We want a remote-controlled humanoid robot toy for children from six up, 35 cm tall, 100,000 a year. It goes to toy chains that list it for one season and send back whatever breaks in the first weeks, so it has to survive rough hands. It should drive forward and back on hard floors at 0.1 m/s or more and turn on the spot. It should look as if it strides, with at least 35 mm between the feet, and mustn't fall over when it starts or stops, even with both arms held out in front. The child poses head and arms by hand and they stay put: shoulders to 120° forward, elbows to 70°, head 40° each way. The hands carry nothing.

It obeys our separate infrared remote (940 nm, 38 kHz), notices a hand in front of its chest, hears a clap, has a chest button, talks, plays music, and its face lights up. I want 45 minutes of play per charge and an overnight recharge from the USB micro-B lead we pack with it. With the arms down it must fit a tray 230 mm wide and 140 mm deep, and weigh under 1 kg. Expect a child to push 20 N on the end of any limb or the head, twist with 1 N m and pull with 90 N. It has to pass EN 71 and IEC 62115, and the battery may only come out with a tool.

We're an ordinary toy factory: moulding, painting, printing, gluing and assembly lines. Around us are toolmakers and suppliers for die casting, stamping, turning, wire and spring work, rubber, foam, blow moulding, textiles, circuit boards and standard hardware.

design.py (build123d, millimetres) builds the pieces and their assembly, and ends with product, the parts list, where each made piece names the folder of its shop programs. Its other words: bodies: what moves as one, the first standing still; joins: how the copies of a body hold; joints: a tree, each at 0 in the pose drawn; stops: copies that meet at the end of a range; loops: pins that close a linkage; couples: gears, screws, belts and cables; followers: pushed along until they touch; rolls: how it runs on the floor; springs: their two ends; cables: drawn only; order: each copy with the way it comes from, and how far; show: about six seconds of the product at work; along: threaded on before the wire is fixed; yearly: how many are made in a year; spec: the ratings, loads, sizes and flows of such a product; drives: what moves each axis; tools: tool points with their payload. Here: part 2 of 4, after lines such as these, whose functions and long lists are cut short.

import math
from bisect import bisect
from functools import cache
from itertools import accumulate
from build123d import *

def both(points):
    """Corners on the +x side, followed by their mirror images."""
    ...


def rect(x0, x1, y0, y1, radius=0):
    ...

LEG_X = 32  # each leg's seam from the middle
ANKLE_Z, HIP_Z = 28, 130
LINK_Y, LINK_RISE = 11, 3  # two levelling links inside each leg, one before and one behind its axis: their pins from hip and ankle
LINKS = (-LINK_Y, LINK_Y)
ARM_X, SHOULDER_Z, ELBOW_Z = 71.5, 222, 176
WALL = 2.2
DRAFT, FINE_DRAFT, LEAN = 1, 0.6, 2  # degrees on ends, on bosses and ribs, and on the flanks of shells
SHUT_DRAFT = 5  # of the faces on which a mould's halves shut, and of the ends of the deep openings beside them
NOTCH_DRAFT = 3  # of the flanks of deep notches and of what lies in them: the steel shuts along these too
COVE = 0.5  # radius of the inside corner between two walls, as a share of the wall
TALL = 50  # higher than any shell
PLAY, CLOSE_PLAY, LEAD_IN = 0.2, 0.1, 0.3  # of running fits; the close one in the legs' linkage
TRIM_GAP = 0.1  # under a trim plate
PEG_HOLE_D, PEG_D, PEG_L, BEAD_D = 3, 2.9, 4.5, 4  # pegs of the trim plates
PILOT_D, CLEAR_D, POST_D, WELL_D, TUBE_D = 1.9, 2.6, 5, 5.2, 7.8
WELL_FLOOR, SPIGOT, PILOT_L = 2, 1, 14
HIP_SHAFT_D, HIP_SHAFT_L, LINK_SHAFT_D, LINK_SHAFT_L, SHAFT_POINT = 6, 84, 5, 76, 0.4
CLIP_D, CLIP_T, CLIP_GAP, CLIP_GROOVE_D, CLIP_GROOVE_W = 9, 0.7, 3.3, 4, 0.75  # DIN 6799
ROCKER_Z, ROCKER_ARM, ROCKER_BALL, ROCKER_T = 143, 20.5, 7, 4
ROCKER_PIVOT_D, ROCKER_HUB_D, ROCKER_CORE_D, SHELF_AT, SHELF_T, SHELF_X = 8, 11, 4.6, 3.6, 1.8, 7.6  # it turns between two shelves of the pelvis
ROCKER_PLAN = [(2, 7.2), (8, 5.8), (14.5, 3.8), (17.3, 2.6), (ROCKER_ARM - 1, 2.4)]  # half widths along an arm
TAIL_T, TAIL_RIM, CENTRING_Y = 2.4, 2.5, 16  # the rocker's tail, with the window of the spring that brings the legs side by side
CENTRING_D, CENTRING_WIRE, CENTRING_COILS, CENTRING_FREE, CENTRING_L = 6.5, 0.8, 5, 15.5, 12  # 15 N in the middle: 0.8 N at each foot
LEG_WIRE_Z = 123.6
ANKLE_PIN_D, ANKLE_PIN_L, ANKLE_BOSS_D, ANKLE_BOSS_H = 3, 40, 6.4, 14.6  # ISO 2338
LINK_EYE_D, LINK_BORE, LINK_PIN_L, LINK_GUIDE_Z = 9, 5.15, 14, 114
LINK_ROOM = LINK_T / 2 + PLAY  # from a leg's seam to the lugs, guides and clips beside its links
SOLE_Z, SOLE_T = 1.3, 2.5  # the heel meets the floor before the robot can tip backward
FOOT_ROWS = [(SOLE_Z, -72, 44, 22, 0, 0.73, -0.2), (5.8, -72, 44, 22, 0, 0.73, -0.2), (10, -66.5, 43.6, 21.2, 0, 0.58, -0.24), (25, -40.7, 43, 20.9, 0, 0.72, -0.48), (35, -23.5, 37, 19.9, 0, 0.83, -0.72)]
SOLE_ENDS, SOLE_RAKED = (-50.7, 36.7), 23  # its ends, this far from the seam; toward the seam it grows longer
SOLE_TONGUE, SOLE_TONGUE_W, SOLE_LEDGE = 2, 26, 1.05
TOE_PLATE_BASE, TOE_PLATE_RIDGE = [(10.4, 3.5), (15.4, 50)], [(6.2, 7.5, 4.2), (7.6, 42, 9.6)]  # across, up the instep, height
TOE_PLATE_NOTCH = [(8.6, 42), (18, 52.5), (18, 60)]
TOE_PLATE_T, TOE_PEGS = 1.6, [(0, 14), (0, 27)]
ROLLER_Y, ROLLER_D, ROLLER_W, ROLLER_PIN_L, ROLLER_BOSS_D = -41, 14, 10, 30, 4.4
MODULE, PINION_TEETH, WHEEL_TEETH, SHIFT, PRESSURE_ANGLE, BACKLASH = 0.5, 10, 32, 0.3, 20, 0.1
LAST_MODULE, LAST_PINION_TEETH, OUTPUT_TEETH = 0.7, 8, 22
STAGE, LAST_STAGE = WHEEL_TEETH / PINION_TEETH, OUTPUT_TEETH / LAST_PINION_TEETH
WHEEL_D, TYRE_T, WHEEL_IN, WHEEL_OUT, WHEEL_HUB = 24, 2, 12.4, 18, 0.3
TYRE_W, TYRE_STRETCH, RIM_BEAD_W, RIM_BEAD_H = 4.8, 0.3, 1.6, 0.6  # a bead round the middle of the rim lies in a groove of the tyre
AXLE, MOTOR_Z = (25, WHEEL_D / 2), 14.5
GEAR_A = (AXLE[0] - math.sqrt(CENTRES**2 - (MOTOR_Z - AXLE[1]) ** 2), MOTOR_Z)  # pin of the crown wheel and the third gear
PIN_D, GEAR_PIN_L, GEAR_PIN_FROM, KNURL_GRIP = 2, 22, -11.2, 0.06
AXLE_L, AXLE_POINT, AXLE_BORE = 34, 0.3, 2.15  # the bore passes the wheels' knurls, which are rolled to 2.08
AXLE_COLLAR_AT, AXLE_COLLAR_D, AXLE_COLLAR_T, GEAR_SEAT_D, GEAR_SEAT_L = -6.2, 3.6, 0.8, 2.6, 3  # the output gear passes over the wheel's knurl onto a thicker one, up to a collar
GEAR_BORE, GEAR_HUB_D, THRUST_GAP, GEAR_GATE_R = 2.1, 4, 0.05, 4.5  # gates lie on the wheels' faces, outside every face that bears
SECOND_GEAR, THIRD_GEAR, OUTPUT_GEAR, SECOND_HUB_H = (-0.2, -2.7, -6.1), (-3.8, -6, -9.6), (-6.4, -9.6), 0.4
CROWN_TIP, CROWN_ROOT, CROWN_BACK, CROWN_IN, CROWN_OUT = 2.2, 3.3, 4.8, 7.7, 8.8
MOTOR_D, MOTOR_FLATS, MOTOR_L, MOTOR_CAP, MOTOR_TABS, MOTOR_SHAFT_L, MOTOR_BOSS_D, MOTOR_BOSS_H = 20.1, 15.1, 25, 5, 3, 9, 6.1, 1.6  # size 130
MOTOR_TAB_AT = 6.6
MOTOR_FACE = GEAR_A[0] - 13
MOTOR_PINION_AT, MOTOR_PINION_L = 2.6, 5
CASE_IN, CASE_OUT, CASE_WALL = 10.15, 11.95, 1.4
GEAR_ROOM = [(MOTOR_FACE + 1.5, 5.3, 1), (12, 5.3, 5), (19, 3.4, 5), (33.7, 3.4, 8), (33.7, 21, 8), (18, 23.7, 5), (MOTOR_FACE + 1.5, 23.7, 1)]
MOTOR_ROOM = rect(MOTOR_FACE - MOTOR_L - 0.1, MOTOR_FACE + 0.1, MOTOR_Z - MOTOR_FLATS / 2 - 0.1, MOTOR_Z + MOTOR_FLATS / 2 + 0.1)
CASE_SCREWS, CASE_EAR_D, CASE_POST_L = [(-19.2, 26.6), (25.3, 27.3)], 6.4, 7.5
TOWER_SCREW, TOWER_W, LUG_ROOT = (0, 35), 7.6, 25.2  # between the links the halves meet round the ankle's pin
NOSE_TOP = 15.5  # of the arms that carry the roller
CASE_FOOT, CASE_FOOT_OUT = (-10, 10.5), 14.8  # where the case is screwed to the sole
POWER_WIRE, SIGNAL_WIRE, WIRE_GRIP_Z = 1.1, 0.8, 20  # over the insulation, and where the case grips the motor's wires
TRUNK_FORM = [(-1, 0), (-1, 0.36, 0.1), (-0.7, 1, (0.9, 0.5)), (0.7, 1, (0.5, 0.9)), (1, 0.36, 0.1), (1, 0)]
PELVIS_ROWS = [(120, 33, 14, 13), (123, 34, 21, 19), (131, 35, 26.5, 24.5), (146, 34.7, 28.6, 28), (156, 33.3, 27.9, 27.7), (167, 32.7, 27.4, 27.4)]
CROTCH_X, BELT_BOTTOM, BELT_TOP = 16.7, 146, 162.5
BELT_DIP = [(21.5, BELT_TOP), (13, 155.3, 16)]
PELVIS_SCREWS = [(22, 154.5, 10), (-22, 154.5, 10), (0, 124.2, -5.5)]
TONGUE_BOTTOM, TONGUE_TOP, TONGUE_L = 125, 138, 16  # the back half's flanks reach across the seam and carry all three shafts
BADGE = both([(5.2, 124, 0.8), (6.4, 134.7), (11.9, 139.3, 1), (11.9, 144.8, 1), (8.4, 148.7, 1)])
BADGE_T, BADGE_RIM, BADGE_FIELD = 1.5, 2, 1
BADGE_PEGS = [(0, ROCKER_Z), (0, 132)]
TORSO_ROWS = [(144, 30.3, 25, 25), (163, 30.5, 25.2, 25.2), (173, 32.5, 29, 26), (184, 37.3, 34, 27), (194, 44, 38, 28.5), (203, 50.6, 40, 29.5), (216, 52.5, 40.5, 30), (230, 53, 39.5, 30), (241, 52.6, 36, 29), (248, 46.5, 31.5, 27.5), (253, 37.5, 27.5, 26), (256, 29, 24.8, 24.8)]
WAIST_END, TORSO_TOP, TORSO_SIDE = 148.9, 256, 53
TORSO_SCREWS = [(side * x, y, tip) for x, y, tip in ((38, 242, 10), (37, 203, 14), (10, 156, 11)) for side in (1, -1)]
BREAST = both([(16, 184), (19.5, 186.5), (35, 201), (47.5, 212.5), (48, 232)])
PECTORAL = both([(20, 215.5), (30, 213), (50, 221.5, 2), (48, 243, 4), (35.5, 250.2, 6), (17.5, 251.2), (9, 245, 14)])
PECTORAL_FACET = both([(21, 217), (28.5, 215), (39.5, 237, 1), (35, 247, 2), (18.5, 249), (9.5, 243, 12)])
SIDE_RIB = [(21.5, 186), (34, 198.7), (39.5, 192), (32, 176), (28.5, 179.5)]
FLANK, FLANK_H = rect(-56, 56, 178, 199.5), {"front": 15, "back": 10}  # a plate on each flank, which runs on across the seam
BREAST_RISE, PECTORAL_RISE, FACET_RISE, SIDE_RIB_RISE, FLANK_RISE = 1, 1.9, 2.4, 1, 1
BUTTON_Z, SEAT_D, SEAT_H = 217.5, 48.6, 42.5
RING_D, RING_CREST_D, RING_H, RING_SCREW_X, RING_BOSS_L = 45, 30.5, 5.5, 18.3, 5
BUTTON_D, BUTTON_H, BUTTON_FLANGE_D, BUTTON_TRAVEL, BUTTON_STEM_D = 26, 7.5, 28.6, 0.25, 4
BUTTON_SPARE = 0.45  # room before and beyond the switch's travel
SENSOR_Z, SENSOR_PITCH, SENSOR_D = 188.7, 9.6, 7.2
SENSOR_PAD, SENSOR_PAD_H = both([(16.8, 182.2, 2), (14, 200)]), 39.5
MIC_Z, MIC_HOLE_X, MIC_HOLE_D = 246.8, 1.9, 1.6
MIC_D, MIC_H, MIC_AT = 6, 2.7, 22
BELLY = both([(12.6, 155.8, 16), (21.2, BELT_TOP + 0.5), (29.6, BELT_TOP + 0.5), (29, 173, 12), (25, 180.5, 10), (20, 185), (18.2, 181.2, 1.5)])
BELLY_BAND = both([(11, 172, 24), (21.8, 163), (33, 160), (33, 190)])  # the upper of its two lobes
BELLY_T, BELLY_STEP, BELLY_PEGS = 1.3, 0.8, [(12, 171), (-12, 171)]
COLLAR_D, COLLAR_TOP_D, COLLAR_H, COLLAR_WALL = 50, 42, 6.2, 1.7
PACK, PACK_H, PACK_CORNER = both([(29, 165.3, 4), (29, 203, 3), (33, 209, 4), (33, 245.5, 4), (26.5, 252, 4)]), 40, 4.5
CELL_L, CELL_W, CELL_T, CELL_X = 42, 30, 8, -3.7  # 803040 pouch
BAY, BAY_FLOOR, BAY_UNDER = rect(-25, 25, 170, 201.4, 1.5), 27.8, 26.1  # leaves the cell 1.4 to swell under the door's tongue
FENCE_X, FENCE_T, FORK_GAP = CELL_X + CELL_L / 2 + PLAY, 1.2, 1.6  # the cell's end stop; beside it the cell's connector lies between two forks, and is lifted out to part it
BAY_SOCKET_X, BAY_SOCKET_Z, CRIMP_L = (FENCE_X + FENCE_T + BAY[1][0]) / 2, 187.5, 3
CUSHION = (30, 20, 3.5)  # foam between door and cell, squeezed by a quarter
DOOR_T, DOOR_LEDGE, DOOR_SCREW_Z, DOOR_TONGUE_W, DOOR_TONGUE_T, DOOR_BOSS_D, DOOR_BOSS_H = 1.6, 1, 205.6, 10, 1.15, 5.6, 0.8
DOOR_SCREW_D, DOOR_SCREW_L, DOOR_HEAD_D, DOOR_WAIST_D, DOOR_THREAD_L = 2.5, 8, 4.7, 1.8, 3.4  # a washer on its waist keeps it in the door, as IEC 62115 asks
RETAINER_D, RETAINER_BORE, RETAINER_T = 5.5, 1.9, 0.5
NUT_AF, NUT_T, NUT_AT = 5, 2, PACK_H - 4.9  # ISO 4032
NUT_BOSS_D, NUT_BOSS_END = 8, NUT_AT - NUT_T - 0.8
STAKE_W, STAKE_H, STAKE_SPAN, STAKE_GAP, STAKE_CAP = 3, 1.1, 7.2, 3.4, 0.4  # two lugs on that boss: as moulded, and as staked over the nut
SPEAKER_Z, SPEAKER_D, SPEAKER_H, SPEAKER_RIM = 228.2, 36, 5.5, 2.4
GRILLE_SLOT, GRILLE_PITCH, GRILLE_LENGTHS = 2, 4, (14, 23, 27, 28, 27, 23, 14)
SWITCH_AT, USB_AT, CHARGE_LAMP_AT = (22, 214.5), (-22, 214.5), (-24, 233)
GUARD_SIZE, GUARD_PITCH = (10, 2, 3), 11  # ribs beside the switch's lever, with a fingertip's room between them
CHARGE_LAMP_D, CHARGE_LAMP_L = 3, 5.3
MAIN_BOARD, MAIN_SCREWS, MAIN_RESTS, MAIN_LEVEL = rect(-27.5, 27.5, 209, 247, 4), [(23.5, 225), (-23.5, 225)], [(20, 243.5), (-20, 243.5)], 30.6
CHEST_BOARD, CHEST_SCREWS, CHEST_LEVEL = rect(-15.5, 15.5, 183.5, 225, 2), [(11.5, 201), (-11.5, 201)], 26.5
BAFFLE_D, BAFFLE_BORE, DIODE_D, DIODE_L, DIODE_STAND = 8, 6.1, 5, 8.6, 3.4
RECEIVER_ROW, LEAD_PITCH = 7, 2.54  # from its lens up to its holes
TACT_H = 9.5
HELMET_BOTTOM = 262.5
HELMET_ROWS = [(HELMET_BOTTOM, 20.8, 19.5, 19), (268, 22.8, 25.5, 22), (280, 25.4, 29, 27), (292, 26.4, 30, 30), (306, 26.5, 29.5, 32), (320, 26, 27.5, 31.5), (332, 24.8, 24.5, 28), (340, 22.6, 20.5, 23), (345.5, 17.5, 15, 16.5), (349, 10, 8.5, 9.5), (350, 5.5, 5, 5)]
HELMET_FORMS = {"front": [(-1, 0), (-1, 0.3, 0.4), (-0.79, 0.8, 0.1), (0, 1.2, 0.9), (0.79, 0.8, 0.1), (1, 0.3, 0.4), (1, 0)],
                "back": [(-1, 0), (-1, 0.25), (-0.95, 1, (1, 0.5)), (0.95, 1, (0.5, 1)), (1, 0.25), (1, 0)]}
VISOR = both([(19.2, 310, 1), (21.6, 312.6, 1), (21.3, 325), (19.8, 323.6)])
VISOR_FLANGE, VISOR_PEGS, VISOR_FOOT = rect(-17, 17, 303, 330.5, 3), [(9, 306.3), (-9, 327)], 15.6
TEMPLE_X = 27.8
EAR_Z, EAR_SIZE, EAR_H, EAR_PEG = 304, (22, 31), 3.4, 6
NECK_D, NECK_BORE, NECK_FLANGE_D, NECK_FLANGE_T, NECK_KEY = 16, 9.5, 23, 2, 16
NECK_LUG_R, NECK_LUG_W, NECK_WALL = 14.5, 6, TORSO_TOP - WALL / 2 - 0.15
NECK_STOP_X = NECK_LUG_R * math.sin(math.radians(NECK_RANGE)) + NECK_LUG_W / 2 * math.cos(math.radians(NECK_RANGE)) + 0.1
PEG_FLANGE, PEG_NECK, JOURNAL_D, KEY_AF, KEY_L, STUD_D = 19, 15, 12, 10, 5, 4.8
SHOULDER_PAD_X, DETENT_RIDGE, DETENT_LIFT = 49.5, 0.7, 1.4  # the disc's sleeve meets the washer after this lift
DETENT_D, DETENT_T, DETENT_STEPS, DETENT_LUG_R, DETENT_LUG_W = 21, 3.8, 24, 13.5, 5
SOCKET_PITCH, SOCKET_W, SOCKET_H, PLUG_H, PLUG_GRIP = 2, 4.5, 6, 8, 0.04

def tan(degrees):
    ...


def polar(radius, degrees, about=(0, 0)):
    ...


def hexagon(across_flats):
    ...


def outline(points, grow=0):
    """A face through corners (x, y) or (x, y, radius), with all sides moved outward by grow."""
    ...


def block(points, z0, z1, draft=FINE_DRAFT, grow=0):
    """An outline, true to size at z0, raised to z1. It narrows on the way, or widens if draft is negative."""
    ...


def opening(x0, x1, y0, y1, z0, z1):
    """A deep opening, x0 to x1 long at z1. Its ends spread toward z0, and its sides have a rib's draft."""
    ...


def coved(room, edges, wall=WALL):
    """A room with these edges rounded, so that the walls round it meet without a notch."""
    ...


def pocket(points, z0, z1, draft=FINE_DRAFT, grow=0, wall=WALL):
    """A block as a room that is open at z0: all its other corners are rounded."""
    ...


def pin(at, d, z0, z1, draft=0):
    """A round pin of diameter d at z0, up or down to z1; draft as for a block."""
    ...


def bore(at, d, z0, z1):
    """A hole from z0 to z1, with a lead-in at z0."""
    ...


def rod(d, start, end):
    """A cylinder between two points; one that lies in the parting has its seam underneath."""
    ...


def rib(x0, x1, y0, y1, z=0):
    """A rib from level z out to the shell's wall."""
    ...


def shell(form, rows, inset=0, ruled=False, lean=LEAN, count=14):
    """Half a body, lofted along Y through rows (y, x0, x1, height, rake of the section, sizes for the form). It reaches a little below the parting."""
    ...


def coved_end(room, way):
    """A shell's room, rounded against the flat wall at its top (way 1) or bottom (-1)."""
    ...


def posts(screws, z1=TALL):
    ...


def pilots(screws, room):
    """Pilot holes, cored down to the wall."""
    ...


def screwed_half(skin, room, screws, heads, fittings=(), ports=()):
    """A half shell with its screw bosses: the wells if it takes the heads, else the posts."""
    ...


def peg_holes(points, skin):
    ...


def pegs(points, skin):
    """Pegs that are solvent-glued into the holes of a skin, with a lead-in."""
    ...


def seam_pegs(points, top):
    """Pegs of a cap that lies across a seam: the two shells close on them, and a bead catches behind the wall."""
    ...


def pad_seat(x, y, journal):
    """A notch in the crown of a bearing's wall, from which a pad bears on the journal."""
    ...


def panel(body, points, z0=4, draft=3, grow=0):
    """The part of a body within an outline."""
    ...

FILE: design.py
def toe_plate_body(inset):
    (x0, y0), (x1, y1) = TOE_PLATE_BASE
    (u0, v0, h0), (u1, v1, h1) = TOE_PLATE_RIDGE
    base = both([(x0 - 1.4 * inset, y0 + 1.4 * inset, 0), (x1 - 1.4 * inset, y1 - inset, 0)])
    ridge = both([(u0 - 0.4 * inset, v0 + 0.4 * inset, h0 - inset), (u1 - 0.4 * inset, v1 - inset, h1 - 1.1 * inset)])
    with BuildPart() as body:
        loft([Face(Wire.make_polygon(corners)) for corners in (base, ridge)], ruled=True)
        add(block(both(TOE_PLATE_NOTCH), -1, 14, -3, inset), mode=Mode.SUBTRACT)  # clears the shin
    return body.part


def make_toe_plate():
    room = toe_plate_body(TOE_PLATE_T).solid()
    with BuildPart() as plate:
        add(toe_plate_body(0))
        add(coved(room, [edge for edge in room.edges() if edge.center().Z > 0.01], TOE_PLATE_T), mode=Mode.SUBTRACT)
        (_, v0, h0), (_, v1, h1) = TOE_PLATE_RIDGE
        for at in TOE_PEGS:
            add(seam_pegs([at], h0 + (h1 - h0) * (at[1] - v0) / (v1 - v0) - 0.9))
    return plate.part


def make_sole():
    """A cover that carries no load. Lies upside down: its upper face on the parting, X to the rear."""
    (front, back), (_, toe, _, wide, _, share, ball) = SOLE_ENDS, FOOT_ROWS[0]
    heel = FOOT_ROWS[0][2]
    ball_at = (toe + heel) / 2 + ball * (heel - toe) / 2
    narrow = wide * (share + (1 - share) * (front - toe) / (ball_at - toe))
    reach = lambda y: (SOLE_RAKED - y) * tan(SHUT_DRAFT) - 0.4
    half = [(front - reach(narrow), narrow - 0.3, 0), (ball_at, wide, 30), (back + reach(wide), wide - 0.3, 0)]
    plan = [(front - reach(0), 0, 0), *half, (back + reach(0), 0, 0), *((x, -y, r) for x, y, r in half[::-1])]
    tongue = SOLE_T - SOLE_LEDGE - 0.3
    with BuildPart() as sole:
        add(block(plan, 0, SOLE_T, DRAFT))
        add(block(rect(front - reach(0) - SOLE_TONGUE, back + reach(0) + SOLE_TONGUE, -SOLE_TONGUE_W / 2, SOLE_TONGUE_W / 2), 0, tongue, DRAFT))
        add(block(rect(GEAR_A[0] - 4, AXLE[0] + WHEEL_D / 2 - 1.6, -WHEEL_OUT - 0.5, WHEEL_OUT + 0.5, 1), 0, SOLE_T + 1, -DRAFT), mode=Mode.SUBTRACT)  # wheels and gear case
        add(block(rect(MOTOR_FACE - 0.4, GEAR_A[0], -CASE_OUT - 0.3, CASE_OUT + 0.3, 0), 0, SOLE_T + 1, -DRAFT), mode=Mode.SUBTRACT)
        add(block(rect(ROLLER_Y - ROLLER_D / 2, ROLLER_Y + ROLLER_D / 2, -ROLLER_W / 2 - 0.6, ROLLER_W / 2 + 0.6, 0.8), 0, SOLE_T + 1, -DRAFT), mode=Mode.SUBTRACT)
        boss, rest = SOLE_Z + SOLE_T - CASE_FOOT[1], SOLE_Z + SOLE_T - MOTOR_ROOM[0][1] + CASE_WALL
        add(block(rect(MOTOR_ROOM[0][0], MOTOR_ROOM[0][0] + CASE_WALL, -8, 8), 0, rest, DRAFT))  # rests against the case
        for side in (1, -1):
            add(pin((CASE_FOOT[0], side * CASE_FOOT_OUT), POST_D, boss, 0, -FINE_DRAFT))
            add(pin((CASE_FOOT[0], side * CASE_FOOT_OUT), PILOT_D, boss, 0.6, FINE_DRAFT), mode=Mode.SUBTRACT)
            add(block(rect(-20, 8, side * 18.3, side * 19.5), 0, -1.5, DRAFT))  # locates the foot's walls
    return sole.part


def make_roller():
    half = ROLLER_W / 2
    with BuildPart() as roller:
        with BuildSketch(Plane.XZ):
            Polygon((PIN_D / 2 + PLAY / 2, 0), (ROLLER_D / 2, 0), (ROLLER_D / 2 - 0.1, half - 0.5), (ROLLER_D / 2 - 0.5, half), (5.6, half), (5.4, 0.8), (2.5, 0.8), (2.3, half), (PIN_D / 2 + PLAY / 2 + 0.05, half), align=None)
            mirror(about=Plane.XZ)
        revolve(axis=Axis.Z)
    return roller.part


# ---------------------------------------------------------------- wheel drive


def involute(angle):
    return math.tan(angle) - angle


def tooth_half_angle(teeth, shift, radius, module=MODULE):
    pitch, pressure = module * teeth / 2, math.radians(PRESSURE_ANGLE)
    thick = module * (math.pi / 2 + 2 * shift * math.tan(pressure)) - BACKLASH / 2
    return thick / (2 * pitch) + involute(pressure) - involute(math.acos(min(pitch * math.cos(pressure) / radius, 1)))


def gear_face(teeth, shift, module=MODULE):
    """An involute gear with a tooth on +x and fully rounded roots."""
    pitch = module * teeth / 2
    tip, root = pitch + module * (1 + shift), pitch - module * (1.25 - shift)
    start = max(pitch * math.cos(math.radians(PRESSURE_ANGLE)), root + module / 2)
    flank = [(r, math.degrees(tooth_half_angle(teeth, shift, r, module))) for r in (start, (start + tip) / 2, tip)]
    edges = []
    for k in range(teeth):
        at, foot = 360 * k / teeth, flank[0][1]
        rising, falling = [polar(r, at - a) for r, a in flank], [polar(r, at + a) for r, a in flank[::-1]]
        edges += [Edge.make_three_point_arc(*rising), Edge.make_line(rising[-1], falling[0]), Edge.make_three_point_arc(*falling),
                  Edge.make_three_point_arc(falling[-1], polar(root, at + 180 / teeth), polar(start, at + 360 / teeth - foot))]
    return Face(Wire(edges))


def make_motor_pinion():
    with BuildPart() as pinion:
        extrude(gear_face(PINION_TEETH, SHIFT), MOTOR_PINION_L)
        add(bore((0, 0), PIN_D - KNURL_GRIP, 0, MOTOR_PINION_L), mode=Mode.SUBTRACT)
    return pinion.part


def crown_tooth_section(radius, wide=0):
    """The rack tooth that the motor's pinion meets at this radius of the crown wheel."""
    rolling = max(radius, MODULE * WHEEL_TEETH / 2) / STAGE
    pressure = math.acos(MODULE * PINION_TEETH / 2 * math.cos(math.radians(PRESSURE_ANGLE)) / rolling)
    thick = rolling * 2 * (math.pi / PINION_TEETH - tooth_half_angle(PINION_TEETH, SHIFT, rolling)) - 1.4 * BACKLASH + wide
    return Wire.make_polygon([(radius, side * (thick / 2 + (z - rolling) * math.tan(pressure)), z) for side, z in ((-1, CROWN_TIP), (1, CROWN_TIP), (1, CROWN_ROOT), (-1, CROWN_ROOT))])


def make_crown_gear():
    """Z as in the gear case: the motor's axis lies at 0. The middle of its flat back bears on the lid's boss."""
    pinion_end = THIRD_GEAR[0] + 2 * THRUST_GAP
    with BuildPart() as gear:
        add(pin((0, 0), 2 * CROWN_OUT + 0.3, CROWN_ROOT, CROWN_BACK, DRAFT))
        extrude(Plane.XY.offset(pinion_end) * gear_face(PINION_TEETH, SHIFT), CROWN_ROOT - pinion_end)
        with PolarLocations(0, WHEEL_TEETH):
            add(Solid.make_loft([crown_tooth_section(CROWN_IN, -0.08), crown_tooth_section(CROWN_OUT)], ruled=True))
        add(bore((0, 0), GEAR_BORE, pinion_end, CROWN_BACK), mode=Mode.SUBTRACT)
    return gear.part


def stepped_gear(levels, pinion, running_bore, hub=0):
    """Wheel, pinion and any hub in one, Z as in the gear case."""
    top, bottom, end = levels
    with BuildPart() as gear:
        extrude(Plane.XY.offset(bottom) * gear_face(WHEEL_TEETH, -SHIFT), top - bottom)
        extrude(Plane.XY.offset(end) * pinion, bottom - end)
        if hub:
            add(pin((0, 0), GEAR_HUB_D, top, top + hub, DRAFT))
        add(bore((0, 0), running_bore, end, top + hub), mode=Mode.SUBTRACT)
    return gear.part


def make_reduction_gear():
    return stepped_gear(SECOND_GEAR, gear_face(PINION_TEETH, SHIFT), AXLE_BORE, SECOND_HUB_H)


def make_third_gear():
    return stepped_gear(THIRD_GEAR, gear_face(LAST_PINION_TEETH, SHIFT, LAST_MODULE), GEAR_BORE)


def make_output_gear():
    (top, bottom), shoulder = OUTPUT_GEAR, AXLE_COLLAR_AT - AXLE_COLLAR_T
    with BuildPart() as gear:
        extrude(Plane.XY.offset(bottom) * gear_face(OUTPUT_TEETH, -SHIFT, LAST_MODULE), top - bottom)
        add(pin((0, 0), AXLE_COLLAR_D + 2 * PLAY, shoulder, top, -DRAFT), mode=Mode.SUBTRACT)
        add(bore((0, 0), GEAR_SEAT_D - KNURL_GRIP, shoulder, bottom), mode=Mode.SUBTRACT)
    return gear.part


def make_axle():
    shoulder = AXLE_COLLAR_AT - AXLE_COLLAR_T
    with BuildPart() as axle:
        Cylinder(PIN_D / 2, AXLE_L)
        chamfer(axle.edges().filter_by(GeomType.CIRCLE), AXLE_POINT)
        add([pin((0, 0), AXLE_COLLAR_D, AXLE_COLLAR_AT, shoulder), pin((0, 0), GEAR_SEAT_D, shoulder, shoulder - GEAR_SEAT_L)])
    return axle.part


def rim_bead(radius):
    """The corners of the rim's bead, from the wheel's inner face outward."""
    mid, half = (WHEEL_OUT - WHEEL_IN) / 2, RIM_BEAD_W / 2
    return [(radius, mid - half - 0.2), (radius + RIM_BEAD_H, mid - half + 0.2), (radius + RIM_BEAD_H - 0.02, mid + half - 0.2), (radius, mid + half + 0.2)]


def make_wheel():
    """It is pressed on until the axle meets the floor of its bore."""
    wide, rim, hole, floor = WHEEL_OUT - WHEEL_IN, WHEEL_D / 2 - TYRE_T, (PIN_D - KNURL_GRIP) / 2, AXLE_L / 2 - WHEEL_IN
    with BuildPart() as wheel:
        with BuildSketch(Plane.XZ):
            Polygon((hole + LEAD_IN, -WHEEL_HUB), (2.5, -WHEEL_HUB), (2.6, wide - 1.6), (rim - 1.6, wide - 1.6), (rim - 1.5, 0), (rim - 0.03, 0), *rim_bead(rim), (rim - 0.03, wide),
                    (0, wide), (0, floor), (hole, floor), (hole, LEAD_IN - WHEEL_HUB), align=None)
        revolve(axis=Axis.Z)
    return wheel.part


def make_tyre():
    """Drawn before it is stretched onto the rim. It slips there if the wheel is stopped dead."""
    r, inside = WHEEL_D / 2, WHEEL_D / 2 - TYRE_T - TYRE_STRETCH
    low, high = ((WHEEL_OUT - WHEEL_IN + way * TYRE_W) / 2 for way in (-1, 1))
    with BuildPart() as tyre:
        with BuildSketch(Plane.XZ):
            Polygon((inside, low), (r, low), (r, high - 0.5), (r - 0.5, high), (inside, high), *rim_bead(inside)[::-1], align=None)
        revolve(axis=Axis.Z)
    return tyre.part


def ankle_lugs():
    """A cheek on the case's top wall with the pins of ankle and links. It leaves the links' eyes their room at the parting; between them a tower comes down to it."""
    y, r, root, tower, face = ANKLE_Z + LINK_RISE, LINK_EYE_D / 2, MOTOR_Z + 8.5, TOWER_W / 2, LINK_ROOM + WALL
    with BuildPart() as lugs:
        add(block(both([(LINK_Y + r, root), (LINK_Y + r, y + r, r - 0.3), (tower + 1.7, y + r), (tower - 1.6, TOWER_SCREW[1] + tower)]), 0, face, DRAFT))
        add([block(rect(side * tower, side * (LINK_Y + 10), LUG_ROOT, y + 10), 0, LINK_ROOM, DRAFT) for side in (1, -1)], mode=Mode.SUBTRACT)
        add([pin((x, y), LINK_EYE_D - 0.8, face, LINK_PIN_L / 2 + 1.4, DRAFT) for x in LINKS])
        add(pin((0, ANKLE_Z), ANKLE_BOSS_D, face, ANKLE_BOSS_H, FINE_DRAFT))
        add(block(rect(-1, 1, root, ANKLE_Z - 2), face, CASE_OUT))  # ties that boss to the wall
    return lugs.part


def nose_arm():
    """Carries the roller, so that all weight goes from the links to the floor through the case."""
    (x, y), root, r = (ROLLER_Y, ROLLER_D / 2), MOTOR_ROOM[0][0] - 0.5, ROLLER_BOSS_D / 2 + 0.5
    with BuildPart() as arm:
        add(block([(x - r, y - r, r - 0.3), (root, MOTOR_ROOM[0][1] - 1), (root, NOSE_TOP), (x - r, y + r - 0.3, r - 0.8)], 0, CASE_OUT))
        add(block(rect(x - 10, MOTOR_ROOM[0][0] - CASE_WALL - 0.3, 0, NOSE_TOP + 3), 0, CASE_IN, NOTCH_DRAFT), mode=Mode.SUBTRACT)
        add(pin((x, y), ROLLER_BOSS_D, ROLLER_W / 2 + PLAY, CASE_IN, -FINE_DRAFT))
        add(bore((x, y), PIN_D + 0.05, CASE_OUT, 0), mode=Mode.SUBTRACT)
    return arm.part


def wire_grip():
    """A prong behind the motor: its wire is pushed in beside it, which takes the ankle's pull off the solder."""
    wall, y0, y1 = MOTOR_ROOM[0][0] - CASE_WALL, WIRE_GRIP_Z - 1, WIRE_GRIP_Z + 1
    prong = wall - POWER_WIRE + 0.18
    return [block(rect(prong - 1.6, prong, y0, y1), 0, MOTOR_TAB_AT + 2.6), block(rect(prong - 1.6, wall + 0.5, y0, y1), 0, MOTOR_TAB_AT - POWER_WIRE / 2)]


def case_ports():
    """Seats of the motor's two bearing bosses, the slot for its terminals, and the axle's bearing."""
    rear = MOTOR_FACE - MOTOR_L
    return [rod(MOTOR_BOSS_D + 0.1, (rear - 4, MOTOR_Z, 0), (MOTOR_FACE + 2, MOTOR_Z, 0)), block(rect(rear - 4, rear + 1, MOTOR_Z - 1.4, MOTOR_Z + 1.4), MOTOR_TAB_AT + 1.4, -1, -NOTCH_DRAFT),
            *bore(AXLE, AXLE_BORE, CASE_IN, CASE_OUT + 1)]


def case_half(heads):
    """The foot's chassis: it holds motor, gears, wheels and roller, and the pins of ankle and links."""
    (foot_x, foot_y), case_screws = CASE_FOOT, [*CASE_SCREWS, TOWER_SCREW]
    slot, pin_boss = CLEAR_D / 2, CROWN_BACK + THRUST_GAP if heads else 2 * THRUST_GAP - THIRD_GEAR[2]
    with BuildPart() as case:
        add(block(GEAR_ROOM, 0, CASE_OUT, grow=CASE_WALL))
        add(block(MOTOR_ROOM, 0, CASE_OUT, grow=CASE_WALL))
        for x, y in CASE_SCREWS:
            add(block([(x - CASE_EAR_D / 2, y - 4), (x + CASE_EAR_D / 2, y - 5.5), (x + CASE_EAR_D / 2, y + CASE_EAR_D / 2, 3), (x - CASE_EAR_D / 2, y + CASE_EAR_D / 2, 3)], 0, WELL_FLOOR, DRAFT))
        add([ankle_lugs(), nose_arm(), *wire_grip()])
        add(block(rect(foot_x - 3.6, foot_x + 3.6, foot_y - 0.03, foot_y + WELL_FLOOR + 0.03), CASE_OUT, CASE_FOOT_OUT + 2.6))
        add([rod(CLEAR_D, (foot_x, foot_y - 1, CASE_FOOT_OUT), (foot_x, foot_y + 3, CASE_FOOT_OUT)), block(rect(foot_x - slot, foot_x + slot, foot_y - 1, foot_y + 3), CASE_FOOT_OUT, 20, -DRAFT)], mode=Mode.SUBTRACT)
        add([pocket(room, 0, CASE_IN, wall=CASE_WALL) for room in (GEAR_ROOM, MOTOR_ROOM)], mode=Mode.SUBTRACT)
        add(pin(GEAR_A, GEAR_HUB_D + 0.6, pin_boss, CASE_IN, -DRAFT))
        if heads:  # the crown wheel's side
            add(pin((AXLE[0] + 4.5, AXLE[1]), 3, SECOND_GEAR[0] + PLAY + 0.1, CASE_IN, -DRAFT))  # keeps the second gear in its plane
            add([pin(TOWER_SCREW, WELL_D - 0.3, WELL_FLOOR, CASE_OUT, -FINE_DRAFT), *(pin(at, CLEAR_D, 0, WELL_FLOOR) for at in case_screws)], mode=Mode.SUBTRACT)
        else:
            add([pin(at, POST_D + 0.1, WELL_FLOOR, CASE_POST_L + 1, FINE_DRAFT) for at in case_screws])
            add([block(rect(x - 1.7, x + 1.7, y - 4, y), WELL_FLOOR, CASE_POST_L) for x, y in CASE_SCREWS])  # ties to the wall
            add([pin(at, PILOT_D, 0, CASE_POST_L - 0.3, FINE_DRAFT) for at in case_screws], mode=Mode.SUBTRACT)
        add(bore(GEAR_A, PIN_D + 0.05, pin_boss, (GEAR_PIN_FROM + GEAR_PIN_L if heads else -GEAR_PIN_FROM) + 0.1), mode=Mode.SUBTRACT)
        add([cut for x in LINKS for cut in bore((x, ANKLE_Z + LINK_RISE), LINK_SHAFT_D + 0.05, LINK_ROOM, LINK_PIN_L / 2 + 0.15)], mode=Mode.SUBTRACT)
        add(pin((0, ANKLE_Z), ANKLE_PIN_D + CLOSE_PLAY, ANKLE_BOSS_H - 2, 0, -FINE_DRAFT), mode=Mode.SUBTRACT)  # the pin bears beyond it
        add(bore((0, ANKLE_Z), ANKLE_PIN_D + CLOSE_PLAY, ANKLE_BOSS_H, ANKLE_BOSS_H - 2), mode=Mode.SUBTRACT)
        add(case_ports(), mode=Mode.SUBTRACT)
    return case.part


def make_gear_case_lid():
    return case_half(True)


def make_gear_case_base():
    return mirror(case_half(False), Plane.XY)


def make_motor():
    top = Align.CENTER, Align.CENTER, Align.MAX
    with BuildPart() as motor:
        for start, length, less in ((0, MOTOR_L - MOTOR_CAP, 0), (MOTOR_CAP - MOTOR_L, MOTOR_CAP, 1)):  # can, then the plastic end cap
            with BuildSketch(Plane.XY.offset(start)):
                Circle((MOTOR_D - less) / 2)
                Rectangle(MOTOR_D + 1, MOTOR_FLATS - less, mode=Mode.INTERSECT)
            extrude(amount=-length)
        fillet(motor.faces().sort_by(Axis.Z)[-1].edges(), 0.9)
        Cylinder(MOTOR_BOSS_D / 2, MOTOR_BOSS_H, align=(Align.CENTER, Align.CENTER, Align.MIN))
        Cylinder(PIN_D / 2 + 0.02, 2 * MOTOR_BOSS_H + 2, mode=Mode.SUBTRACT)
        with Locations((0, 0, -MOTOR_L)):
            Cylinder(MOTOR_BOSS_D / 2, MOTOR_TABS / 2, align=top)  # rear bearing
        with Locations((-MOTOR_TAB_AT, 0, -MOTOR_L), (MOTOR_TAB_AT, 0, -MOTOR_L)):
            Box(0.4, 2, MOTOR_TABS, align=top)  # terminals
    return motor.part


def make_motor_shaft():
    with BuildPart() as shaft:
        add(pin((0, 0), PIN_D, -MOTOR_BOSS_H - 0.9, MOTOR_SHAFT_L))
        chamfer(shaft.edges().group_by(Axis.Z)[-1], 0.2)
    return shaft.part


def make_suppressor():
    """100 nF disc capacitor; its leads end on the motor's terminals."""
    with BuildPart() as capacitor:
        with Locations((0, 0, -1.2)):
            Cylinder(2.4, 2)
            fillet(capacitor.edges().filter_by(GeomType.CIRCLE), 0.8)
        with Locations((0, 0, -0.1)):
            Box(2 * MOTOR_TAB_AT - 0.4, 0.5, 0.6)
    return capacitor.part


# ---------------------------------------------------------------- pelvis


def trunk_rows(rows, half):
    return [(y, -wide, wide, front if half == "front" else back) for y, wide, front, back in rows]


@cache
def pelvis_skin(half, inset=0):
    return shell(TRUNK_FORM, trunk_rows(PELVIS_ROWS, half), inset)


def pelvis_body(half, inset):
    with BuildPart() as body:
        add(pelvis_skin(half, inset))
        add([block(rect(side * CROTCH_X, side * 45, 110, BELT_BOTTOM, 0), 0, TALL, -FINE_DRAFT, inset).fuse(block(rect(side * CROTCH_X, side * 45, 110, BELT_BOTTOM, 0), -4, 0, 0, inset)) for side in (1, -1)], mode=Mode.SUBTRACT)  # room for the thighs
    return body.part


def pelvis_ports(half):
    """The open top, and in the flanks the ways of rocker and wires. The front has notches for the tongues, the back holes for the driver of the torso's screws."""
    edge = [*(BELT_DIP[::-1] if half == "front" else []), (42, BELT_TOP), (42, 172)]
    ports, rocker = [block(both(edge), -1, 33)], ROCKER_T / 2 + 0.3
    for side in (1, -1):
        x0, x1 = side * (CROTCH_X - WALL - 1), side * (CROTCH_X + 2)
        ports += [block(rect(x0, x1, ROCKER_Z - rocker, ROCKER_Z + rocker), 6.4, -1, -NOTCH_DRAFT), block(rect(x0, x1, LEG_WIRE_Z - 1.2, TONGUE_BOTTOM), -1, 3.5, DRAFT)]
        if half == "front":
            ports.append(block(rect(x0, x1, TONGUE_BOTTOM, TONGUE_TOP), TONGUE_L + PLAY, -1, -NOTCH_DRAFT))
    if half == "front":
        return ports + peg_holes(BADGE_PEGS, pelvis_skin(half))
    low = PELVIS_SCREWS[2]  # its post passes under the hip shaft
    return ports + [pin(low, POST_D + 1.1, -1, -low[2] - 0.8, DRAFT), *(pin(at, WELL_D + 0.6, 22, 33, -DRAFT) for at in TORSO_SCREWS if at[1] < BELT_TOP)]


def pelvis_half(half):
    back = half == "back"
    fittings = [rib(-SHELF_X, SHELF_X, ROCKER_Z + way * SHELF_AT, ROCKER_Z + way * (SHELF_AT + SHELF_T)) for way in (1, -1)]
    if back:  # the centring spring's ends bear on these, above and below the rocker's tail
        fittings += [rib(side * (CENTRING_L / 2 + 0.05), side * (SHELF_X - 0.3), ROCKER_Z + way * (TAIL_T / 2 + 0.35), ROCKER_Z + way * (SHELF_AT + 0.5), CENTRING_Y - CENTRING_D / 2 - 0.5) for side in (1, -1) for way in (1, -1)]
    with BuildPart() as pelvis:
        add(screwed_half(pelvis_body(half, 0), pelvis_body(half, WALL), PELVIS_SCREWS, back, fittings, pelvis_ports(half)))
        add(rod(ROCKER_PIVOT_D + CLOSE_PLAY, (0, ROCKER_Z - SHELF_AT - SHELF_T - 0.3, 0), (0, ROCKER_Z + SHELF_AT + SHELF_T + 0.3, 0)), mode=Mode.SUBTRACT)
        if back:
            add([block(rect(side * (CROTCH_X - WALL), side * CROTCH_X, TONGUE_BOTTOM, TONGUE_TOP), 0, -TONGUE_L) for side in (1, -1)])
    return pelvis.part


def shaft_bores(side):
    """The seats of the three shafts in one flank of the pelvis, which pins of a side core form."""
    shafts = [(HIP_SHAFT_D, HIP_Z, 0), *((LINK_SHAFT_D, HIP_Z + LINK_RISE, y) for y in LINKS)]
    return [rod(d + CLOSE_PLAY, (side * (CROTCH_X - WALL - 1), z, y), (side * 2 * LEG_X, z, y)) for d, z, y in shafts]


def make_pelvis_front():
    return pelvis_half("front")


def make_pelvis_back():
    with BuildPart() as pelvis:
        add(mirror(pelvis_half("back"), Plane.XY, mode=Mode.PRIVATE))
        add(shaft_bores(1) + shaft_bores(-1), mode=Mode.SUBTRACT)
    return pelvis.part


def badge_edge():
    return block(BADGE, 14, 36, 1.5, 0.3)


def make_pelvis_badge():
    with BuildPart() as under:
        add(pelvis_skin("front", -TRIM_GAP))
        add(pegs(BADGE_PEGS, pelvis_skin("front")), mode=Mode.SUBTRACT)
    with BuildPart() as field:
        add(pelvis_skin("front", -TRIM_GAP - BADGE_T - BADGE_FIELD))
        add(block(BADGE, 18, 36, 1.5, 0.3 - BADGE_RIM), mode=Mode.INTERSECT)
    with BuildPart() as badge:
        add(pelvis_skin("front", -TRIM_GAP - BADGE_T))
        add(badge_edge(), mode=Mode.INTERSECT)
        add(field.part)
        add(under.part, mode=Mode.SUBTRACT)
    return badge.part


def grooved_shaft(d, length):
    with BuildPart() as shaft:
        Cylinder(d / 2, length)
        chamfer(shaft.edges().filter_by(GeomType.CIRCLE), SHAFT_POINT)
        with Locations(*[(0, 0, side * (LEG_X + LINK_ROOM + CLIP_T / 2)) for side in (1, -1)]):
            Cylinder(d, CLIP_GROOVE_W, mode=Mode.SUBTRACT)
            Cylinder(CLIP_GROOVE_D / 2, CLIP_GROOVE_W)
    return shaft.part


def make_hip_shaft():
    return grooved_shaft(HIP_SHAFT_D, HIP_SHAFT_L)


def make_link_shaft():
    return grooved_shaft(LINK_SHAFT_D, LINK_SHAFT_L)


def make_rocker():
    """A two-armed lever: its balls lie in the thighs, so that one leg goes forward as the other goes back. 20 N on a foot gives 30 MPa."""
    window, half, top = CENTRING_D / 2 + PLAY, CENTRING_L / 2, SHELF_AT + SHELF_T
    with BuildPart() as rocker:
        with Locations((ROCKER_ARM, 0), (-ROCKER_ARM, 0)):
            Sphere(ROCKER_BALL / 2, rotation=(0, 0, 90))
        split(bisect_by=Plane.XY)
        split(bisect_by=Plane.XY.offset(ROCKER_T / 2), keep=Keep.BOTTOM)
        add(block(both([*((x, -y) for x, y in ROCKER_PLAN), *ROCKER_PLAN[::-1]]), 0, ROCKER_T / 2, 2))
        add(block(rect(-half - TAIL_RIM, half + TAIL_RIM, 0, CENTRING_Y + window + TAIL_RIM, 2), 0, TAIL_T / 2, 2))
        add([pin((0, 0), ROCKER_HUB_D, ROCKER_T / 2, SHELF_AT - PLAY, 2), pin((0, 0), ROCKER_PIVOT_D, SHELF_AT - PLAY, top)])
        add([block(rect(-half, half, CENTRING_Y - window, CENTRING_Y + window), 0, top, -2), pin((0, 0), ROCKER_CORE_D, 0, top, -DRAFT)], mode=Mode.SUBTRACT)
        mirror(about=Plane.XY)
    return rocker.part


def coil_spring(d, wire, length):
    with BuildPart() as spring:
        Cylinder(d / 2, length, align=(Align.CENTER, Align.CENTER, Align.MIN))
        Hole(d / 2 - wire)
    return spring.part


def make_centring_spring():
    return coil_spring(CENTRING_D, CENTRING_WIRE, CENTRING_L)


# ---------------------------------------------------------------- torso


@cache
def torso_skin(half, inset=0):
    return shell(TRUNK_FORM, trunk_rows(TORSO_ROWS, half), inset, count=22)

def torso_ports(half):
    """The open waist with the holes for the pelvis's bosses, the bearings of neck and shoulders, and each half's windows."""
    ports = [block(rect(-36, 36, 138, WAIST_END), -1, 30), rod(NECK_D + PLAY, (0, TORSO_TOP - WALL - 1, 0), (0, TORSO_TOP + 2, 0))]
    ports += [rod(JOURNAL_D + PLAY, (side * (SHOULDER_PAD_X - 2), SHOULDER_Z, 0), (side * (TORSO_SIDE + 2), SHOULDER_Z, 0)) for side in (1, -1)]
    ports += [pin(at, POST_D + 0.6 if half == "front" else TUBE_D + 1.1, 10, 28, FINE_DRAFT) for at in PELVIS_SCREWS[:2]]
    if half == "front":
        ports += [pin((k * SENSOR_PITCH, SENSOR_Z), SENSOR_D, SENSOR_PAD_H - WALL - 0.5, SENSOR_PAD_H + 1) for k in (-1, 0, 1)]
        ports += [pin((side * MIC_HOLE_X, MIC_Z), MIC_HOLE_D, MIC_AT + 4, 37) for side in (1, -1)]
        return ports + [pad_seat(0, NECK_WALL, NECK_D), pin((0, BUTTON_Z), BUTTON_STEM_D + 0.7, SEAT_H - WALL - 1, SEAT_H + 1), *peg_holes(BELLY_PEGS, torso_skin(half))]
    through = PACK_H - WALL - 0.5, PACK_H + 1
    for k, length in enumerate(GRILLE_LENGTHS):
        y = SPEAKER_Z + (k - len(GRILLE_LENGTHS) // 2) * GRILLE_PITCH
        ports.append(block(rect(-length / 2, length / 2, y - GRILLE_SLOT / 2, y + GRILLE_SLOT / 2, 0.9), *through, DRAFT))
    for (x, y), (w, h, r) in ((SWITCH_AT, (2.4, 1.2, 0)), (USB_AT, (5.7, 4.6, 2.4))):  # the lever's way, and a micro-B plug's 10.6 x 8.5
        ports.append(block(rect(x - w, x + w, y - h, y + h, r), *through, DRAFT))
    bay_bottom, bay_top, way = BAY[0][1], BAY[2][1], SOCKET_W / 2 + PLAY
    return ports + [pin(CHARGE_LAMP_AT, CHARGE_LAMP_D + 0.4, *through),
                    block(rect(BAY_SOCKET_X - way, BAY_SOCKET_X + way, BAY_SOCKET_Z + CRIMP_L + 1.8, bay_top - 0.8, 0.6), BAY_FLOOR - WALL - 0.5, BAY_FLOOR + 1, DRAFT),  # the plug of the connector's lead passes here
                    opening(-DOOR_TONGUE_W / 2 - 0.25, DOOR_TONGUE_W / 2 + 0.25, bay_bottom - 2.2, bay_bottom + 2.5, 15, PACK_H - 1.4)]  # pocket for the door's tongue


def shoulder_pads():
    """Flat seats for the detent discs, each with a ridge that falls into their grooves."""
    x, y = SHOULDER_PAD_X, SHOULDER_Z
    pad = [(x, y - 14.5), (60, y - 14.5), (60, y + 14.5), (x, y + 14.5), (x, y + DETENT_RIDGE), (x - DETENT_RIDGE, y), (x, y - DETENT_RIDGE)]
    return [block([(side * px, py) for px, py in pad], 0, 25, -FINE_DRAFT) for side in (1, -1)]


def flank_plates(half):
    return torso_skin(half, -FLANK_RISE) & block(FLANK, -1, FLANK_H[half], 1.5)


def make_torso_front():
    button, mic = (0, BUTTON_Z), (0, MIC_Z)
    ring_screws = [(side * RING_SCREW_X, BUTTON_Z) for side in (1, -1)]
    board_screws = [(*at, CHEST_LEVEL) for at in CHEST_SCREWS]
    with BuildPart() as skin:
        add(torso_skin("front"))
        add(panel(torso_skin("front", -BREAST_RISE), BREAST, 12, 1.5))
        add(panel(torso_skin("front", -PECTORAL_RISE), PECTORAL, 8, 1.5))
        add([panel(torso_skin("front", -FACET_RISE), PECTORAL_FACET, 14, 1.5), flank_plates("front")])
        for side in (1, -1):
            add(panel(torso_skin("front", -SIDE_RIB_RISE), [(side * x, y) for x, y in SIDE_RIB], 8, 1.5))
        add(pin(button, SEAT_D, SEAT_H, 26, -12))
        add(block(SENSOR_PAD, SENSOR_PAD_H, 26, -6))
    with BuildPart() as room:
        add(torso_skin("front", WALL))
        add(panel(torso_skin("front", WALL - BREAST_RISE), PECTORAL_FACET, 14, 1.5, -0.5))
        add(pin(button, SEAT_D - 2 * WALL, SEAT_H - WALL, 20, -12))
        add(block(SENSOR_PAD, SENSOR_PAD_H - WALL, 20, -6, -WALL + 0.2))
    ring_floor = SEAT_H - RING_BOSS_L
    fittings = [shoulder_pads(), posts(board_screws), [pin(at, TUBE_D, ring_floor - WELL_FLOOR, TALL, -FINE_DRAFT) for at in ring_screws],
                pin(mic, MIC_D + 2.4, MIC_AT, TALL, -FINE_DRAFT).cut(*bore(mic, MIC_D + 0.1, MIC_AT, MIC_AT + MIC_H), pin(mic, MIC_D - 0.3, MIC_AT + MIC_H, TALL, FINE_DRAFT)),
                [rib(side * NECK_STOP_X, side * (NECK_STOP_X + WALL), TORSO_TOP - WALL - 2.6, TORSO_TOP + 2, 4) for side in (1, -1)]]
    with BuildPart() as torso:
        add(screwed_half(skin.part, room.part, TORSO_SCREWS, False, fittings, [torso_ports("front")]))
        add(pilots(board_screws, room.part), mode=Mode.SUBTRACT)
        add([cut for at in ring_screws for cut in (pin(at, WELL_D, ring_floor, TALL, -FINE_DRAFT), pin(at, CLEAR_D, ring_floor - WELL_FLOOR, ring_floor))], mode=Mode.SUBTRACT)
    return torso.part


def door_outline():
    (x, bottom, _), (_, top, _) = BAY[1:3]
    return both([(x + DOOR_LEDGE, bottom, 1.5), (x + DOOR_LEDGE, top + DOOR_LEDGE, 1.5), (3.6, top + DOOR_LEDGE), (3.6, DOOR_SCREW_Z + 3.6, 3)])


def connector_pocket():
    """The fence at the cell's end, and two forks that pass the wires."""
    low, high, levels = BAY_SOCKET_Z - PLUG_H - PLAY - FENCE_T, BAY_SOCKET_Z + CRIMP_L + PLAY + FENCE_T, (BAY_FLOOR - 0.5, BAY_FLOOR + CELL_T - 0.5)
    with BuildPart() as pocket:
        add(block(rect(FENCE_X, BAY[1][0] + 0.5, low, high), *levels))
        add(block(rect(FENCE_X + FENCE_T, BAY[1][0] + 1, low + FENCE_T, high - FENCE_T), *levels, -FINE_DRAFT), mode=Mode.SUBTRACT)
        add(block(rect(BAY_SOCKET_X - FORK_GAP / 2, BAY_SOCKET_X + FORK_GAP / 2, low - 1, high + 1), *levels, -FINE_DRAFT), mode=Mode.SUBTRACT)
    return pocket.part


def nut_seat():
    """Under the door: room for the screw's washer, its hole, and from inside the pocket that grips the nut."""
    at, tight, way_in = (0, DOOR_SCREW_Z), NUT_AF - 0.04, NUT_AT - NUT_T - 0.3
    return [pin(at, RETAINER_D + 0.5, PACK_H - DOOR_T - DOOR_BOSS_H - RETAINER_T - PLAY, PACK_H, -DRAFT), pin(at, DOOR_SCREW_D + PLAY, NUT_AT, PACK_H),
            Pos(*at) * block(hexagon(tight), NUT_AT, way_in, 0), Pos(*at) * block(hexagon(NUT_AF + 0.15), way_in, BAY_FLOOR - 3, -FINE_DRAFT)]


def nut_lugs(staked):
    """They stand on the rim of the nut's boss. A hot tip folds them over the nut's corners, so that the screw can't push it into the torso."""
    at, low, high = (0, DOOR_SCREW_Z), DOOR_SCREW_Z - STAKE_W / 2, DOOR_SCREW_Z + STAKE_W / 2
    if staked:
        return [block(rect(side * STAKE_GAP / 2, side * STAKE_SPAN / 2, low, high), NUT_AT - NUT_T, NUT_BOSS_END - STAKE_CAP, 0) for side in (1, -1)]
    levels = NUT_BOSS_END, NUT_BOSS_END - STAKE_H
    return (pin(at, NUT_BOSS_D, *levels, FINE_DRAFT) & block(rect(-NUT_BOSS_D, NUT_BOSS_D, low, high), *levels)).cut(*nut_seat()).solids()


def switch_guards():
    """A rib above and one below the power switch. They stand higher than its lever, and meet the floor when the robot falls on its back."""
    (x, y), (long, wide, high) = SWITCH_AT, GUARD_SIZE
    with BuildPart() as guards:
        with BuildSketch(Plane.XY.offset(PACK_H)):
            with Locations((x, y - GUARD_PITCH / 2), (x, y + GUARD_PITCH / 2)):
                SlotOverall(long, wide)
        extrude(amount=high, taper=NOTCH_DRAFT)
        fillet(guards.edges().group_by(Axis.Z)[-1], wide / 4)
    return guards.part


def bay_block():
    return rib(-32, 32, 160, BAY[2][1] + WALL, BAY_UNDER)


def pack_room():
    """Inside the back pack, round the cell's bay."""
    room = block([(x, y, PACK_CORNER) for x, y, _ in PACK], 8, PACK_H - WALL, 2, -WALL).cut(bay_block()).solid()
    under_bay = [edge for edge in room.edges() if abs(edge.center().Z - BAY_UNDER) < 0.01 and edge.center().Y < BAY[2][1] + WALL - 0.1]
    return coved(room, [*room.edges().group_by(Axis.Z)[-1], *under_bay])


def make_torso_back(staked=True):
    speaker, inside = (0, SPEAKER_Z), PACK_H - WALL
    board_screws, door_screw = [(*at, MAIN_LEVEL) for at in MAIN_SCREWS], (0, DOOR_SCREW_Z)
    with BuildPart() as pack:
        add(block(PACK, 8, PACK_H, 2))
        fillet(pack.edges().group_by(Axis.Z)[-1], 1)
    with BuildPart() as skin:
        add(torso_skin("back"))
        add(pack.part)
        fillet(skin.edges(Select.NEW), COVE * WALL)
        add(flank_plates("back"))
    with BuildPart() as room:
        add(coved_end(torso_skin("back", WALL), 1))
        add(pack_room())
    stop = DETENT_LUG_W / 2
    fittings = [shoulder_pads(), posts(board_screws), [pin(at, 3, MAIN_LEVEL, TALL, -DRAFT) for at in MAIN_RESTS],
                bay_block(), pin(door_screw, NUT_BOSS_D, NUT_BOSS_END, TALL, -FINE_DRAFT),
                pin(speaker, SPEAKER_D + 2.8, inside - 2.4, TALL, -DRAFT).cut(pin(speaker, SPEAKER_D + 0.3, inside - 2.4, inside - 1), pin(speaker, SPEAKER_D - 2 * SPEAKER_RIM, inside - 1, TALL)),
                [rib(side * (SHOULDER_PAD_X - 3.6), side * (SHOULDER_PAD_X + 1), SHOULDER_Z + way * (DETENT_D / 2 + 0.5), SHOULDER_Z + way * (DETENT_LUG_R + 0.1), stop) for side in (1, -1) for way in (1, -1)]]
    with BuildPart() as torso:
        add(screwed_half(skin.part, room.part, TORSO_SCREWS, True, fittings))
        add(pocket(BAY, PACK_H, BAY_FLOOR, wall=BAY_FLOOR - BAY_UNDER), mode=Mode.SUBTRACT)
        add(connector_pocket())
        add(block(door_outline(), PACK_H - DOOR_T, PACK_H + 1, -DRAFT, PLAY), mode=Mode.SUBTRACT)
        add(nut_seat(), mode=Mode.SUBTRACT)
        add([*nut_lugs(staked), switch_guards()])
        add(pilots(board_screws, room.part), mode=Mode.SUBTRACT)
        add(torso_ports("back"), mode=Mode.SUBTRACT)
    return mirror(torso.part, Plane.XY)


def door_tongue():
    return block(rect(-DOOR_TONGUE_W / 2, DOOR_TONGUE_W / 2, BAY[0][1] - 1.4, BAY[0][1] + 1.6), 0, -DOOR_TONGUE_T, DRAFT)


def make_battery_door():
    with BuildPart() as door:
        extrude(outline(door_outline()), DOOR_T, taper=DRAFT)
        add(door_tongue())
        add(pin((0, DOOR_SCREW_Z), DOOR_BOSS_D, 0, -DOOR_BOSS_H, DRAFT))
        with Locations((0, DOOR_SCREW_Z, DOOR_T)):
            CounterSinkHole((DOOR_SCREW_D + PLAY) / 2, DOOR_HEAD_D / 2 + 0.3, counter_sink_angle=90)
        add([block(rect(-8, 8, y, y + 1), DOOR_T, DOOR_T + 0.5, 20) for y in (192, 194.5, 197)])  # thumb grip
    return door.part


def make_cell_cushion():
    with BuildPart() as cushion:
        with BuildSketch():
            RectangleRounded(*CUSHION[:2], 2)
        extrude(amount=CUSHION[2])
    return cushion.part


def make_chest_ring():
    r, crest, bore, lip = RING_D / 2, RING_CREST_D / 2, BUTTON_D / 2 + 0.3, BUTTON_TRAVEL + 2 * BUTTON_SPARE + 1.3
    bosses = [(side * RING_SCREW_X, 0) for side in (1, -1)]
    with BuildPart() as room:
        with BuildSketch(Plane.XZ):
            Polygon((0, 0), (r - 1.7, 0), (r - 2.4, 0.9), (crest + 0.5, RING_H - 2.2), (crest - 0.5, lip), (0, lip), align=None)
        revolve(axis=Axis.Z)
        add([pin(at, POST_D - 0.2, -RING_BOSS_L, RING_H, -FINE_DRAFT) for at in bosses], mode=Mode.SUBTRACT)
    with BuildPart() as ring:
        with BuildSketch(Plane.XZ):
            with BuildLine():
                Polyline((crest + 0.6, RING_H), (crest - 0.5, RING_H), (bore, 3.4), (bore + 0.1, 0), (r, 0), (r - 0.1, 1.2))
                SagittaArc((r - 0.1, 1.2), (crest + 0.6, RING_H), -0.55)
            make_face()
        revolve(axis=Axis.Z)
        add(room.part, mode=Mode.SUBTRACT)
        add([pin(at, POST_D - 0.2, -RING_BOSS_L, 0, -FINE_DRAFT) for at in bosses])
        add([pin(at, PILOT_D, -RING_BOSS_L, 2, FINE_DRAFT) for at in bosses], mode=Mode.SUBTRACT)
    return ring.part


def make_button():
    """Z from the chest's seat, which catches its flange if the board gives."""
    r, low, stem, reach = BUTTON_D / 2, BUTTON_TRAVEL + BUTTON_SPARE, CHEST_LEVEL + TACT_H - SEAT_H, BUTTON_STEM_D / 2 - PLAY
    with BuildPart() as button:
        with BuildSketch(Plane.XZ):
            with BuildLine():
                Polyline((r - 1.6, 2.2), (r - 1.5, low), (BUTTON_FLANGE_D / 2, low), (BUTTON_FLANGE_D / 2 - 0.05, low + 1.3), (r, low + 1.3), (r - 0.05, 3.2))
                TangentArc((0, BUTTON_H), (r - 0.05, 3.2), tangent=(1, 0))
                Line((0, BUTTON_H), (0, BUTTON_H - 1.6))
                TangentArc((0, BUTTON_H - 1.6), (r - 1.6, 2.2), tangent=(1, 0))
            make_face()
        revolve(axis=Axis.Z)
        with PolarLocations(0, 2, angular_range=180):  # a stem of crossed ribs leaves no sink in the dome
            add(block(rect(-reach, reach, -0.5, 0.5), stem, BUTTON_H - 1, -FINE_DRAFT))
    return button.part


def make_optical_baffle():
    """Two black tubes and a box between them keep the emitters' light from the receiver."""
    high, end, side = SENSOR_PAD_H - WALL - CHEST_LEVEL - 0.1, SENSOR_PITCH + BAFFLE_D / 2 + 0.8, LEAD_PITCH + 0.5
    box = rect(-side, side, -side, RECEIVER_ROW + 1, 0.6)
    with BuildPart() as baffle:
        extrude(outline(rect(-end, end, -4.8, 4.8, 4)), 1.2, taper=DRAFT)
        add(block(box, high, 0, -FINE_DRAFT, 1.1))
        add(block(box, high, 0, -FINE_DRAFT), mode=Mode.SUBTRACT)
        with GridLocations(2 * SENSOR_PITCH, 0, 2, 1):
            add(pin((0, 0), BAFFLE_D, high, 1.2, -FINE_DRAFT))
            add(pin((0, 0), BAFFLE_BORE, high, 0, -FINE_DRAFT), mode=Mode.SUBTRACT)
    return baffle.part


def belly_edge():
    return block(BELLY, 6, 42, DRAFT, 0.2)


def make_belly_plate():
    with BuildPart() as under:
        add(torso_skin("front", -TRIM_GAP))
        add(pegs(BELLY_PEGS, torso_skin("front")), mode=Mode.SUBTRACT)
    with BuildPart() as plate:
        add(torso_skin("front", -TRIM_GAP - BELLY_T))
        add(panel(torso_skin("front", -TRIM_GAP - BELLY_T - BELLY_STEP), BELLY_BAND, 4, 1.5))
        add(belly_edge(), mode=Mode.INTERSECT)
        add(under.part, mode=Mode.SUBTRACT)
    return plate.part


def make_collar():
    r, top, bore, roof = COLLAR_D / 2, COLLAR_TOP_D / 2, NECK_FLANGE_D / 2 + 0.3, COLLAR_H - COLLAR_WALL
    with BuildPart() as collar:
        with BuildSketch(Plane.XZ) as profile:
            with BuildLine():
                Polyline((top, COLLAR_H), (bore + 0.1, COLLAR_H), (bore, 0), (bore + 1.4, 0), (bore + 1.6, roof), (top - 0.8, roof), (r - 1.9, 0), (r, 0), (r - 0.05, 1))
                SagittaArc((r - 0.05, 1), (top, COLLAR_H), -0.4)
            make_face()
            fillet(profile.vertices().group_by(Axis.Y)[-2], COVE * COLLAR_WALL)
        revolve(axis=Axis.Z)
    return collar.part


# ---------------------------------------------------------------- head


@cache
def helmet_skin(half, inset=0):
    return shell(HELMET_FORMS[half], trunk_rows(HELMET_ROWS, half), inset, lean=3, count=20)


def visor_window():
    """Open across the face, and stepped at both ends, where the wall would run out to a feather edge."""
    (_, bottom, _), (_, top) = VISOR[1:3]
    return [block(VISOR, 8, 36, DRAFT, 0.35), block(rect(-26, 26, bottom + 1, top - 0.6), VISOR_FOOT, 36, -DRAFT)]


def helmet_ports(half):
    key = NECK_KEY / 2 + 0.15
    ports = [block(rect(-key, key, HELMET_BOTTOM - 2, HELMET_BOTTOM + WALL + 1), 0, key, NOTCH_DRAFT)]
    ports += [rod(PEG_HOLE_D, (side * (TEMPLE_X - PEG_L), EAR_Z + way * EAR_PEG, 0), (side * (TEMPLE_X + 2), EAR_Z + way * EAR_PEG, 0)) for side in (1, -1) for way in (1, -1)]
    return ports + visor_window() * (half == "front")
